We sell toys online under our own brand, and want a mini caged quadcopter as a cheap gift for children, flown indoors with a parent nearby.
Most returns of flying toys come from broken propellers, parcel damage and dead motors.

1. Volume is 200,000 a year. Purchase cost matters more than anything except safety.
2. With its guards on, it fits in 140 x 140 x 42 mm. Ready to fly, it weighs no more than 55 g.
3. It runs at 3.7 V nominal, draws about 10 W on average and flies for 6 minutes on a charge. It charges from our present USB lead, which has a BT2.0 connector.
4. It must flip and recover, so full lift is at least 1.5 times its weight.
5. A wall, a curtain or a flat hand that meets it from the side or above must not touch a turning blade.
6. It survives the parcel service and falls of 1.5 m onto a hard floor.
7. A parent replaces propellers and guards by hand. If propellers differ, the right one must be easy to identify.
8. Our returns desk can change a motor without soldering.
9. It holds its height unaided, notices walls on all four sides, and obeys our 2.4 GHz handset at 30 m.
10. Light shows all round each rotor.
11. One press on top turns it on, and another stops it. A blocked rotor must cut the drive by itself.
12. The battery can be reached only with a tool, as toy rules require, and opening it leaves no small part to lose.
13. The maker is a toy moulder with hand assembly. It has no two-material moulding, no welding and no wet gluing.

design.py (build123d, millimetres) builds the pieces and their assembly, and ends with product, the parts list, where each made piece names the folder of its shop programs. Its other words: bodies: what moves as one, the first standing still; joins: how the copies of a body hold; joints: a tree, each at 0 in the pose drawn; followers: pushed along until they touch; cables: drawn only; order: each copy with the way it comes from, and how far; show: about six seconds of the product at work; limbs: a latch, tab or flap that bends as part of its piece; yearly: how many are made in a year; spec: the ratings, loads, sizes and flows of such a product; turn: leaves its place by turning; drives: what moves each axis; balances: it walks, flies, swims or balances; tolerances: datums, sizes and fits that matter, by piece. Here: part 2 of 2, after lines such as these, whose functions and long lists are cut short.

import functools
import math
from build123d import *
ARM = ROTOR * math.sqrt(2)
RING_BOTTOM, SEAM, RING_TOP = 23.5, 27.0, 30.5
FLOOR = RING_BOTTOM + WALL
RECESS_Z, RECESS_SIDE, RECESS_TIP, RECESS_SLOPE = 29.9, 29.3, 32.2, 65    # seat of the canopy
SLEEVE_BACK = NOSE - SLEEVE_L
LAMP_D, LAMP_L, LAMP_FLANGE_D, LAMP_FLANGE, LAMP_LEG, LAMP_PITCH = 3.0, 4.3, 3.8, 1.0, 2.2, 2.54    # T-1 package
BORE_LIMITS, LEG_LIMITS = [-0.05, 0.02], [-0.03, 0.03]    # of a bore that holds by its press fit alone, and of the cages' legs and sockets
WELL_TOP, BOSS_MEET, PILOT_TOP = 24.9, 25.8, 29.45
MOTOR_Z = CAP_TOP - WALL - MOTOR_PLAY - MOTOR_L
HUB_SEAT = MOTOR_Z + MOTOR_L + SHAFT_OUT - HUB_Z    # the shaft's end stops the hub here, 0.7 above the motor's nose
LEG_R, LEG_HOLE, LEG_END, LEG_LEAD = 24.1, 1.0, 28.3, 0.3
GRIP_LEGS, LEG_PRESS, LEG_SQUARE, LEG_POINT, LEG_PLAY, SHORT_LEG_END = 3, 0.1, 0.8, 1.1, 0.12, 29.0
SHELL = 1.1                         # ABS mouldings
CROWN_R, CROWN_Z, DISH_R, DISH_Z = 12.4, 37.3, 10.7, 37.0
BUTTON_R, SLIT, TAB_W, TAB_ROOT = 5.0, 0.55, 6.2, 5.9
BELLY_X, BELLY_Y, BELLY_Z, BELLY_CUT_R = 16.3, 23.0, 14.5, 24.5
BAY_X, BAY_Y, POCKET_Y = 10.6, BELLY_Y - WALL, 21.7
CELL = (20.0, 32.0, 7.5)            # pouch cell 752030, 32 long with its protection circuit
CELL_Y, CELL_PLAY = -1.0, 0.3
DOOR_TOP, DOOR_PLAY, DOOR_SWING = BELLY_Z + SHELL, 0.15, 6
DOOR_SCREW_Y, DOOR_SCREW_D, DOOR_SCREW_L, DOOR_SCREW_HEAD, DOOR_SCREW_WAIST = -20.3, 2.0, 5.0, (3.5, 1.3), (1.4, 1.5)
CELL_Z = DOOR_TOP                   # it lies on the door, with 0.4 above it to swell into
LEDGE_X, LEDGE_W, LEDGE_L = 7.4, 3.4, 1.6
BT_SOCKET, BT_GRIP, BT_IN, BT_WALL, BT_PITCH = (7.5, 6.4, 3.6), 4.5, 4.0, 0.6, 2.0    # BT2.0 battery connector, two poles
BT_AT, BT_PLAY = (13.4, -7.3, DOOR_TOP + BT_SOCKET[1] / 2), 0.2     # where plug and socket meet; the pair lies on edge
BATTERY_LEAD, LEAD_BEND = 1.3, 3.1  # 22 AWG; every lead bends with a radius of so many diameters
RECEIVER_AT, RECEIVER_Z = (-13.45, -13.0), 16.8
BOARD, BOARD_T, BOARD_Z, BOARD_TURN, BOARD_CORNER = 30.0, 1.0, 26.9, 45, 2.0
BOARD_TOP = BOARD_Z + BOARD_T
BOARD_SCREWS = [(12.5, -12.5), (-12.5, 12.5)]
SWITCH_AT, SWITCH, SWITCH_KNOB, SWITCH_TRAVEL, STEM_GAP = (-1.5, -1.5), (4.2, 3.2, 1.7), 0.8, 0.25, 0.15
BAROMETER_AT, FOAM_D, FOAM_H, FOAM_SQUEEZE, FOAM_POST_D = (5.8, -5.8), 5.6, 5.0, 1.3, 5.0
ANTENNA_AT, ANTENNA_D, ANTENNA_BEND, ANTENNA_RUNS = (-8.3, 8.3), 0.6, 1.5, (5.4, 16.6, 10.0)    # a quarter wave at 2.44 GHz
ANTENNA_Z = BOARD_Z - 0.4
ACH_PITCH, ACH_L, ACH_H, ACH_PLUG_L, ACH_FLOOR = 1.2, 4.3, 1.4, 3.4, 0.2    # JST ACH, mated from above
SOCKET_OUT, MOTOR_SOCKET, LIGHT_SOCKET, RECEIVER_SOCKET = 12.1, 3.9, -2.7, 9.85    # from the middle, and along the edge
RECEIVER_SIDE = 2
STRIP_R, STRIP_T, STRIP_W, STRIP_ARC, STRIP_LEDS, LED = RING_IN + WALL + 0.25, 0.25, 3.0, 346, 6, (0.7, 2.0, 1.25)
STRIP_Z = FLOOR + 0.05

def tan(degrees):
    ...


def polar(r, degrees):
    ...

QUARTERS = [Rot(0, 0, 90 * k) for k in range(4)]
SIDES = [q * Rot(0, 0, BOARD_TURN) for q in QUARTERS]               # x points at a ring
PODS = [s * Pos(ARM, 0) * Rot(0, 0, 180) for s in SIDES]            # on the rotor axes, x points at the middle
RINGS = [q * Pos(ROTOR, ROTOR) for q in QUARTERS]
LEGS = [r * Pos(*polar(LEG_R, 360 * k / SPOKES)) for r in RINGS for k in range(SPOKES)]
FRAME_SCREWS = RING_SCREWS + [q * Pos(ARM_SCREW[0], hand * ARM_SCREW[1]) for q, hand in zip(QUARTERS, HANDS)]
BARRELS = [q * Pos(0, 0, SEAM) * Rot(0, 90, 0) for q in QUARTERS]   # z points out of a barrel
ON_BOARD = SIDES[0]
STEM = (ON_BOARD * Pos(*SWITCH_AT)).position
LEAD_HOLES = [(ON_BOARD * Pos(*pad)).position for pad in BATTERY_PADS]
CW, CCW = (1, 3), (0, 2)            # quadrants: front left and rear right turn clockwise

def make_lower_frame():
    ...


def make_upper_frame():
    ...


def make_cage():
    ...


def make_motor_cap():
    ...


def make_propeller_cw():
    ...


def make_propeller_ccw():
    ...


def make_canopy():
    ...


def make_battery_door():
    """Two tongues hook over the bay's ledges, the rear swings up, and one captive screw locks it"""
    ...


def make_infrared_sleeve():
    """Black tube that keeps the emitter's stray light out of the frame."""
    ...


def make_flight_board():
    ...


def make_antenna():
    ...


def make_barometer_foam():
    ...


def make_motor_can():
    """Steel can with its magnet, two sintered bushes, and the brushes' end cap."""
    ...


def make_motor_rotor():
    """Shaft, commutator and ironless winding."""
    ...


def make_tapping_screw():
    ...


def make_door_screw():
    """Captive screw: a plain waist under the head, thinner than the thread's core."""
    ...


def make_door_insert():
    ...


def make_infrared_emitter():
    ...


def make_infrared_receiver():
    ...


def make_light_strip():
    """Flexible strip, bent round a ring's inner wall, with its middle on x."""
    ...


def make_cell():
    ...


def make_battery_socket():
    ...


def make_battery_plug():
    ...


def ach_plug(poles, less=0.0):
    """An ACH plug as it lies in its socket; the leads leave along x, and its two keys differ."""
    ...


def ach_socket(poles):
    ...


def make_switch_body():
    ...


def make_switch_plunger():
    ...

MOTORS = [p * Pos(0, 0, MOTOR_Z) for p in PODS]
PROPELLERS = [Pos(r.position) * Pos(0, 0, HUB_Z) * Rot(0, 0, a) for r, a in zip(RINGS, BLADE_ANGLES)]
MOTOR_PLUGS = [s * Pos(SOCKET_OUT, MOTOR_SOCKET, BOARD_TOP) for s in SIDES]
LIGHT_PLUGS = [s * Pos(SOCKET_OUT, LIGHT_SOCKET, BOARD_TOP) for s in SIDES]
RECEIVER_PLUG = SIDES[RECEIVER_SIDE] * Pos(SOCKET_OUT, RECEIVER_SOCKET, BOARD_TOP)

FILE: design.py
BATTERY_PAIR = Location(Plane(BT_AT, x_dir=(0, -1, 0), z_dir=(1, 0, 0)))
FROM_BELOW = Rot(180, 0, 0)

if __name__ == "__main__":
    cage, cap, sleeve, emitter, strip = make_cage(), make_motor_cap(), make_infrared_sleeve(), make_infrared_emitter(), make_light_strip()
    can, rotor, tapping = make_motor_can(), make_motor_rotor(), make_tapping_screw()
    motor_socket, motor_plug, light_socket, light_plug = ach_socket(2), ach_plug(2), ach_socket(4), ach_plug(4)
    assembly = Compound(children=[
        Location() * make_lower_frame(),  # Lower frame-1
        Location() * make_upper_frame(),  # Upper frame-1
        Location() * make_canopy(),  # Canopy-1
        *[r * cage for r in RINGS],  # Cage
        *[p * cap for p in PODS],  # Motor cap
        *[MOTORS[k] * can for k in CW],  # Motor CW
        *[MOTORS[k] * can for k in CCW],  # Motor CCW
        *[MOTORS[k] * rotor for k in CW],  # Motor rotor CW
        *[MOTORS[k] * rotor for k in CCW],  # Motor rotor CCW
        *[PROPELLERS[k] * make_propeller_cw() for k in CW],  # Propeller CW
        *[PROPELLERS[k] * make_propeller_ccw() for k in CCW],  # Propeller CCW
        *[b * Pos(0, 0, SLEEVE_BACK) * sleeve for b in BARRELS],  # Infrared sleeve
        *[b * Pos(0, 0, SLEEVE_BACK) * emitter for b in BARRELS],  # Infrared emitter
        Pos(*RECEIVER_AT, RECEIVER_Z) * FROM_BELOW * make_infrared_receiver(),  # Infrared receiver-1
        *[p * Pos(0, 0, STRIP_Z) * strip for p in PODS],  # Light strip
        ON_BOARD * Pos(0, 0, BOARD_Z) * make_flight_board(),  # Flight board-1
        ON_BOARD * Pos(*SWITCH_AT, BOARD_TOP) * make_switch_body(),  # Switch body-1
        ON_BOARD * Pos(*SWITCH_AT, BOARD_TOP) * make_switch_plunger(),  # Switch plunger-1
        ON_BOARD * Pos(*ANTENNA_AT, ANTENNA_Z) * make_antenna(),  # Antenna-1
        ON_BOARD * Pos(*BAROMETER_AT, BOARD_TOP) * make_barometer_foam(),  # Barometer foam-1
        *[p * motor_socket for p in MOTOR_PLUGS],  # Motor socket
        *[p * motor_plug for p in MOTOR_PLUGS],  # Motor plug
        *[p * light_socket for p in LIGHT_PLUGS],  # Light socket
        *[p * light_plug for p in LIGHT_PLUGS],  # Light plug
        RECEIVER_PLUG * ach_socket(3),  # Receiver socket-1
        RECEIVER_PLUG * ach_plug(3),  # Receiver plug-1
        Pos(0, CELL_Y, CELL_Z) * make_cell(),  # Cell-1
        BATTERY_PAIR * make_battery_socket(),  # Battery socket-1
        BATTERY_PAIR * make_battery_plug(),  # Battery plug-1
        Location() * make_battery_door(),  # Battery door-1
        *[p * Pos(0, 0, WELL_TOP) * FROM_BELOW * tapping for p in FRAME_SCREWS],  # Frame screw
        *[ON_BOARD * Pos(*at, BOARD_TOP) * tapping for at in BOARD_SCREWS],  # Board screw
        Pos(0, DOOR_SCREW_Y, DOOR_TOP) * FROM_BELOW * make_door_insert(),  # Door insert-1
        Pos(0, DOOR_SCREW_Y, BELLY_Z) * FROM_BELOW * make_door_screw(),  # Door screw-1
    ])


# ---------------------------------------------------------------- wiring
def lead(d, colour, corners, place=Location()):
    """A wire from corner to corner, bent at each with a radius of a little over three diameters."""
    points = [(place * Pos(*c)).position for c in corners]
    ways = [(b - a).normalized() for a, b in zip(points, points[1:])]
    spots = [(points[0], ways[0])]
    for corner, before, after in zip(points[1:], ways, ways[1:]):
        reach = LEAD_BEND * d * tan(before.get_angle(after) / 2)
        spots += [(corner - before * reach, before), (corner + after * reach, after)]
    spots.append((points[-1], ways[-1]))
    spots = [s for s, last in zip(spots, [None] + spots) if not last or (s[0] - last[0]).length > 0.15]
    return {"d": d, "finish": f"{colour} plastic", "through": [["frame", [round(v, 2) for v in p], [round(v, 3) for v in w]] for p, w in spots]}


PLUG_FACE, PLUG_Z = SOCKET_OUT + ACH_L / 2, BOARD_TOP + 0.7
MOTOR_LEAD = [(-0.6, MOTOR_Z), (-0.6, MOTOR_Z - 3), (4.05, MOTOR_Z - 3), (4.05, 15.3), (24.3, 23.8), (26.6, 25.5)]    # corners (x, z) along the main strut


def motor_leads(k):
    """Out of the end cap, up the cup's slot and the main strut's channel, through the floor to the plug."""
    leads = []
    for side, colour in zip((1, -1), ("red", "blue") if k in CW else ("white", "black")):
        y, pin = 0.34 * side, MOTOR_SOCKET + side * ACH_PITCH / 2
        way = [(ARM - x, y, z) for x, z in MOTOR_LEAD]
        leads.append(lead(0.65, colour, way + [(PLUG_FACE + 2.6, pin, PLUG_Z), (PLUG_FACE, pin, PLUG_Z)], SIDES[k]))
    return leads


def light_leads(k):
    """From the strip's pads, and from the emitter's legs, to one plug."""
    pins = [LIGHT_SOCKET + (1.5 - n) * ACH_PITCH for n in range(4)]
    leads, z = [], STRIP_Z + STRIP_W / 2
    for pin, colour in zip(pins[:2], ("red", "black")):
        pad = pin - 1.6
        out = ARM - math.sqrt((STRIP_R + STRIP_T) ** 2 - pad ** 2)
        leads.append(lead(0.5, colour, [(out, pad, z), (out - 2, pad, z), (PLUG_FACE + 3.5, pin, PLUG_Z), (PLUG_FACE, pin, PLUG_Z)], SIDES[k]))
    for pin, side, out, colour in zip(pins[2:], (1, -1), (PLUG_FACE + 3.4, PLUG_FACE + 2.2), ("yellow", "green")):
        y = side * LAMP_PITCH / 2
        arm = [(SLEEVE_BACK - LAMP_FLANGE - LAMP_LEG, y, SEAM), (out * math.sqrt(2) - y, y, SEAM)]
        edge = [tuple((ON_BOARD * Pos(u, pin, PLUG_Z)).position) for u in (out, PLUG_FACE)]
        leads.append(lead(0.5, colour, arm + edge, QUARTERS[k]))
    return leads


def receiver_leads():
    leads = []
    for n, colour in zip((-1, 0, 1), ("yellow", "black", "red")):
        x, y, pin = RECEIVER_AT[0], RECEIVER_AT[1] + n * LAMP_PITCH / 2, RECEIVER_SOCKET - n * ACH_PITCH
        edge = [tuple((SIDES[RECEIVER_SIDE] * Pos(u, pin, PLUG_Z)).position) for u in (PLUG_FACE + 3.6 - 0.7 * n, PLUG_FACE)]
        leads.append(lead(0.5, colour, [(x, y, RECEIVER_Z + LAMP_FLANGE + LAMP_LEG), (x, y, FLOOR + 0.6 + 0.6 * (1 - n))] + edge))
    return leads


def battery_leads():
    """From the cell's rear end round to its plug, and from the board down through the slit, across the bay and along the gallery to the socket.
    The board's leads are 28 and 34 long below the roof, so the pair comes right out of the bay and is parted between two hands."""
    leads, (x, y, z), bend = [], BT_AT, LEAD_BEND * BATTERY_LEAD
    rear, tab = CELL_Y - CELL[1] / 2, x - 2 * bend
    for side, hole, colour in zip((1, -1), LEAD_HOLES, ("red", "black")):
        pole = z + side * BT_PITCH / 2
        leads.append(lead(BATTERY_LEAD, colour, [(tab, rear, pole), (tab, rear - bend, pole), (x, rear - bend, pole), (x, y - BT_GRIP, pole)]))
        leads.append(lead(BATTERY_LEAD, colour, [(hole.X, hole.Y, BOARD_Z), (hole.X, hole.Y, pole), (x, hole.Y, pole), (x, y + BT_SOCKET[0], pole)]))
    return leads


# ---------------------------------------------------------------- product
def copies(name, count):
    return [f"{name}-{k + 1}" for k in range(count)]


ABOVE, BELOW = [0, 0, 1], [0, 0, -1]
OUTWARD = [[1, 0, 0], [0, 1, 0], [-1, 0, 0], [0, -1, 0]]
# Each rotor: joint, quadrant, hand, and the number of its motor's and propeller's copy
ROTORS = [("front left", 1, "CW", 1), ("front right", 0, "CCW", 1), ("rear right", 3, "CW", 2), ("rear left", 2, "CCW", 2)]
PLUGS = [(f"{kind} plug-{k + 1}", f"{kind} socket-{k + 1}") for kind, count in (("Motor", 4), ("Light", 4), ("Receiver", 1)) for k in range(count)]
BUTTON_ANGLE = round(math.degrees((STEM_GAP + SWITCH_TRAVEL) / (TAB_ROOT - STEM.Y)), 1)
MOTOR = "coreless DC motor 716, 3.7 V 6 W, 55000 rpm free, 1 mm shaft in sintered bushes, "
TACT = "tact switch 4.2 x 3.2 x 2.5, 1.6 N, 12 V 50 mA"
SCREW = {"bought": "TAPPING 1.4x4", "finish": "nickel steel"}
GREY, PINK = "#b9b9bc plastic", "#e8509b plastic"


def connector(name, grams):
    return {"bought": name, "material": "PA6", "finish": "#efe9d8 plastic", "grams": grams}


def spin(turns):
    return {name: 360 * turns * (1 if hand == "CCW" else -1) for name, _, hand, _ in ROTORS}


product = {
    "name": "Caged mini quadcopter",
    "yearly": 200000,
    "pieces": {
        "Lower frame": {"folder": "lower_frame", "material": "PP", "finish": GREY},
        "Upper frame": {"folder": "upper_frame", "material": "PP", "finish": "#e6e6e8 plastic"},
        "Canopy": {"folder": "canopy", "material": "ABS", "finish": PINK},
        "Cage": {"folder": "cage", "material": "PP", "finish": "white plastic"},
        "Motor cap": {"folder": "motor_cap", "material": "PP", "finish": GREY},
        "Propeller CW": {"folder": "propeller_cw", "material": "PP", "finish": PINK},
        "Propeller CCW": {"folder": "propeller_ccw", "material": "PP", "finish": PINK},
        "Infrared sleeve": {"folder": "infrared_sleeve", "material": "PP", "finish": "black plastic"},
        "Battery door": {"folder": "battery_door", "material": "ABS", "finish": GREY},
        "Flight board": {"folder": "flight_board", "material": "FR4", "finish": "green plastic"},
        "Antenna": {"folder": "antenna", "material": "copper", "finish": "copper"},
        "Barometer foam": {"folder": "barometer_foam", "material": "foam", "finish": "black foam"},
        "Motor CW": {"bought": MOTOR + "clockwise", "material": "steel", "finish": "nickel steel", "grams": 2.5},
        "Motor rotor CW": {"bought": MOTOR + "clockwise", "material": "steel", "finish": "steel", "grams": 0.5},
        "Motor CCW": {"bought": MOTOR + "anticlockwise", "material": "steel", "finish": "nickel steel", "grams": 2.5},
        "Motor rotor CCW": {"bought": MOTOR + "anticlockwise", "material": "steel", "finish": "steel", "grams": 0.5},
        "Infrared emitter": {"bought": "infrared LED T-1, 940 nm, 1.3 V 50 mA", "material": "epoxy", "finish": "#101018 plastic", "grams": 0.12},
        "Infrared receiver": {"bought": "infrared receiver T-1, 38 kHz, 3 V 1 mA", "material": "epoxy", "finish": "#101018 plastic", "grams": 0.13},
        "Light strip": {"bought": "flexible LED strip 3 x 146, six LEDs with resistors, 3.7 V 0.22 W", "material": "polyimide", "finish": "white plastic", "grams": 0.3},
        "Switch body": {"bought": TACT, "material": "PA6", "finish": "steel", "grams": 0.05},
        "Switch plunger": {"bought": TACT, "material": "PA6", "finish": "black plastic", "grams": 0.01},
        "Motor socket": connector("JST ACH socket BM02B, 2 poles, 2 A", 0.03),
        "Motor plug": connector("JST ACH plug ACHR-02V, 2 poles, 2 A", 0.02),
        "Light socket": connector("JST ACH socket BM04B, 4 poles, 1.5 A", 0.05),
        "Light plug": connector("JST ACH plug ACHR-04V, 4 poles, 1.5 A", 0.04),
        "Receiver socket": connector("JST ACH socket BM03B, 3 poles, 2 A", 0.04),
        "Receiver plug": connector("JST ACH plug ACHR-03V, 3 poles, 2 A", 0.03),
        "Battery socket": connector("BT2.0 lead socket, 2 poles, 1 mm round pins, 9 A", 0.3),
        "Battery plug": connector("BT2.0 plug, 2 poles, 9 A", 0.25),
        "Cell": {"bought": "lithium polymer pouch cell 752030, 3.7 V 300 mAh 25C, with protection circuit", "material": "aluminium laminate", "finish": "aluminium", "grams": 9},
        "Frame screw": SCREW,
        "Board screw": SCREW,
        "Door insert": {"bought": "INSERT M2x4"},
        "Door screw": {"bought": "captive pan head screw M2 x 5, waisted shank, cross recess", "material": "steel", "finish": "nickel steel", "grams": 0.2,
                       "threads": [{"male": True, "d": DOOR_SCREW_D, "pitch": 0.4, "from": [0, 0, -DOOR_SCREW_WAIST[1]], "to": [0, 0, -DOOR_SCREW_L]}]},
    },
    "bodies": {
        "frame": ["Lower frame-1"],
        **{f"{name} rotor": [f"Motor rotor {hand}-{n}", f"Propeller {hand}-{n}"] for name, _, hand, n in ROTORS},
        "plunger": ["Switch plunger-1"],
    },
    "joins": [
        *[[f"Propeller {hand}-{n}", f"Motor rotor {hand}-{n}", "press"] for _, _, hand, n in ROTORS],
        *[[f"Motor {hand}-{n}", "Lower frame-1", "press"] for _, _, hand, n in ROTORS],
        *[[name, "Lower frame-1", "snap"] for name in copies("Motor cap", 4)],
        *[[name, "Upper frame-1", "press"] for name in copies("Cage", 4)],
        ["Canopy-1", "Upper frame-1", "snap"],
        *[[a, b, "press"] for a, b in zip(copies("Infrared emitter", 4), copies("Infrared sleeve", 4))],
        ["Infrared receiver-1", "Lower frame-1", "press"],
        ["Door insert-1", "Lower frame-1", "press"],
        *[[name, "Flight board-1", "solder"] for name in ["Switch body-1", "Antenna-1"] + [socket for _, socket in PLUGS]],
        # The foam's adhesive faces up, and the barometer breathes through its bare underside; it is drawn as cut, not squeezed
        ["Barometer foam-1", "Canopy-1", "glue"],
        *[[plug, socket, "press"] for plug, socket in PLUGS],
        ["Battery plug-1", "Battery socket-1", "press"],
    ],
    "joints": [
        *[{"name": name, "type": "hinge", "on": "frame", "moves": f"{name} rotor", "at": list(PROPELLERS[k].position), "axis": ABOVE} for name, k, _, _ in ROTORS],
        {"name": "switch", "type": "slide", "on": "frame", "moves": "plunger", "at": [STEM.X, STEM.Y, BOARD_TOP + SWITCH[2]], "axis": BELOW, "range": [0, SWITCH_TRAVEL]},
    ],
    "limbs": [{"name": "button", "of": "Canopy-1", "box": [[-BUTTON_R - 0.2, -BUTTON_R - 0.2, RECESS_Z], [BUTTON_R + 0.2, TAB_ROOT, CROWN_Z]],
               "at": [0, TAB_ROOT, DISH_Z - SHELL / 2], "axis": [1, 0, 0], "range": [0, BUTTON_ANGLE]}],
    "followers": [{"joint": "switch", "between": ["Switch plunger-1", "button"], "toward": -1}],
    # Direct drive, 0.63 mN m an ampere; the speed is the motor's free speed. A rotor hovers (13.4 g, 5% of it lost on the guard hoops) at about 27,000 rpm, 0.62 mN m and 1 A,
    # and gives 20 to 22 g at about 34,000 rpm, 1 mN m and 1.7 A: 1.5 to 1.6 times the weight in all, after that loss.
    "drives": [{"joint": name, "by": [f"Motor {hand}-{n}", f"Motor rotor {hand}-{n}"], "rated": 0.00062, "peak": 0.001, "speed": 330000, "brake": False}
               for name, _, hand, n in ROTORS],
    "balances": True,
    # Rails: VBAT, the cell, 3.7 V, 3.1 A in hover and 7.1 A at full throttle, by the BT2.0 pair (9 A) and two 22 AWG leads to J1.
    #        +3V0, regulator U2, 40 mA: controller U1, inertial sensor U3, barometer U4, radio U5, infrared receiver.
    # Motors: 1.7 A each at full thrust, from VBAT by low-side MOSFETs Q1 to Q4 with flyback diodes; two 0.65 leads each to J2 to J5 (2 A).
    #        Each has a timer channel of its own. The controller reads the current at the shunt R16 in the cell's return: it ramps the throttle
    #        so that no motor passes 2 A, and stops all four within 50 ms when a blade jams (4.3 A in that motor).
    # Light strips: 60 mA each by Q5 to Q8. Infrared emitters: 35 mA pulses in turn, 6 mW each on average, by Q9 to Q12. Four 0.5 leads a side to J6 to J9.
    # Infrared receiver: three 0.5 leads to J10.
    # Button: SW1 turns U2 on, and the controller then holds it on. A second press resets the controller by Q13, which cuts the drives whatever
    #        the firmware does, and U2 drops out. Switched off it draws under 10 microamperes. The handset's stop key acts through the firmware.
    # There are no brakes, encoders or fans. The cell is charged outside, by a USB lead.
    "cables": [*[wire for k in range(4) for wire in motor_leads(k) + light_leads(k)], *receiver_leads(), *battery_leads()],
    "order": [
        {"put": ["Lower frame-1"]},
        {"put": ["Door insert-1"], "from": BELOW, "travel": 8},
        # A motor's plug goes ahead of it, out of the cup's mouth and up through the floor; its leads are then pressed into the strut's grips
        *[{"put": [f"Motor {hand}-{n}", f"Motor rotor {hand}-{n}"], "from": ABOVE, "travel": 25} for _, _, hand, n in ROTORS],
        {"put": copies("Motor cap", 4), "from": ABOVE, "travel": 20},
        {"put": ["Infrared receiver-1"], "from": ABOVE, "travel": 20},
        {"put": copies("Light strip", 4), "from": ABOVE, "travel": 12},
        *[step for k in range(4) for step in (
            {"group": f"eye {k + 1}", "steps": [{"put": [f"Infrared sleeve-{k + 1}"]},
                                                {"put": [f"Infrared emitter-{k + 1}"], "from": [-v for v in OUTWARD[k]], "travel": 8}]},
            {"put": [f"@eye {k + 1}"], "from": ABOVE, "travel": 12})],
        {"group": "board", "steps": [
            {"put": ["Flight board-1"]},
            {"put": [socket for _, socket in PLUGS], "from": ABOVE, "travel": 8},
            {"put": ["Switch body-1", "Switch plunger-1"], "from": ABOVE, "travel": 8},
            {"put": ["Antenna-1"], "from": ABOVE, "travel": 10}]},
        {"put": ["@board"], "from": ABOVE, "travel": 15},
        {"put": copies("Board screw", 2), "from": ABOVE, "travel": 12},
        {"put": [plug for plug, _ in PLUGS], "from": ABOVE, "travel": 10},
        {"put": ["Upper frame-1"], "from": ABOVE, "travel": 15},
        {"put": copies("Frame screw", 8), "from": BELOW, "travel": 15},
        {"group": "top", "steps": [{"put": ["Canopy-1"]}, {"put": ["Barometer foam-1"], "from": BELOW, "travel": 10}]},
        {"put": ["@top"], "from": ABOVE, "travel": 15},
        {"put": copies("Propeller CW", 2) + copies("Propeller CCW", 2), "from": ABOVE, "travel": 15},
        {"put": copies("Cage", 4), "from": ABOVE, "travel": 15},
        {"put": ["Cell-1"], "from": BELOW, "travel": 15},
        # The socket came down through the bay's roof with the board, and hangs out on its leads; the pair is mated there and laid in
        {"group": "pair", "steps": [{"put": ["Battery socket-1"]}, {"put": ["Battery plug-1"], "from": [0, -1, 0], "travel": 8}]},
        {"put": ["@pair"], "from": BELOW, "travel": 15},
        {"put": ["Battery door-1"], "turn": {"at": [0, BAY_Y - LEDGE_L, DOOR_TOP], "axis": [1, 0, 0], "angle": DOOR_SWING},
         "path": [[0, -LEDGE_L, -LEDGE_L * tan(DOOR_SWING)], [0, 0, -10]]},
        {"put": ["Door screw-1"], "from": BELOW, "travel": 10},
    ],
    "show": [
        {"move": {"button": BUTTON_ANGLE}, "seconds": 0.4},
        {"move": {"button": 0}, "light": True, "seconds": 0.4},
        {"move": spin(2), "seconds": 1.6},
        {"move": spin(14), "seconds": 3.6, "steady": True},
    ],
    # The propellers, the cages and the receiver are held by their press fits alone; these sizes are gauged in each cavity
    "tolerances": {
        **{f"Propeller {hand}": {"features": [{"at": [0, 0, HUB_SEAT / 2], "size": BORE_LIMITS}]} for hand in ("CW", "CCW")},
        "Lower frame": {"features": [{"at": [*RECEIVER_AT, (BELLY_Z + RECEIVER_Z) / 2], "size": BORE_LIMITS}]},
        "Upper frame": {"features": [{"at": [leg.position.X, leg.position.Y, LEG_END + LEG_POINT], "size": LEG_LIMITS} for leg in LEGS]},
        "Cage": {"features": [{"at": [*polar(LEG_R, 360 * k / GRIP_LEGS), RING_TOP - LEG_LEAD], "d": LEG_HOLE + LEG_PRESS, "size": LEG_LIMITS}
                              for k in range(GRIP_LEGS)]},
    },
    "spec": {"size": [125, 125, 37.5], "grams": 51, "volts": 3.7, "watts": 11.4, "run_hours": 0.097},
}
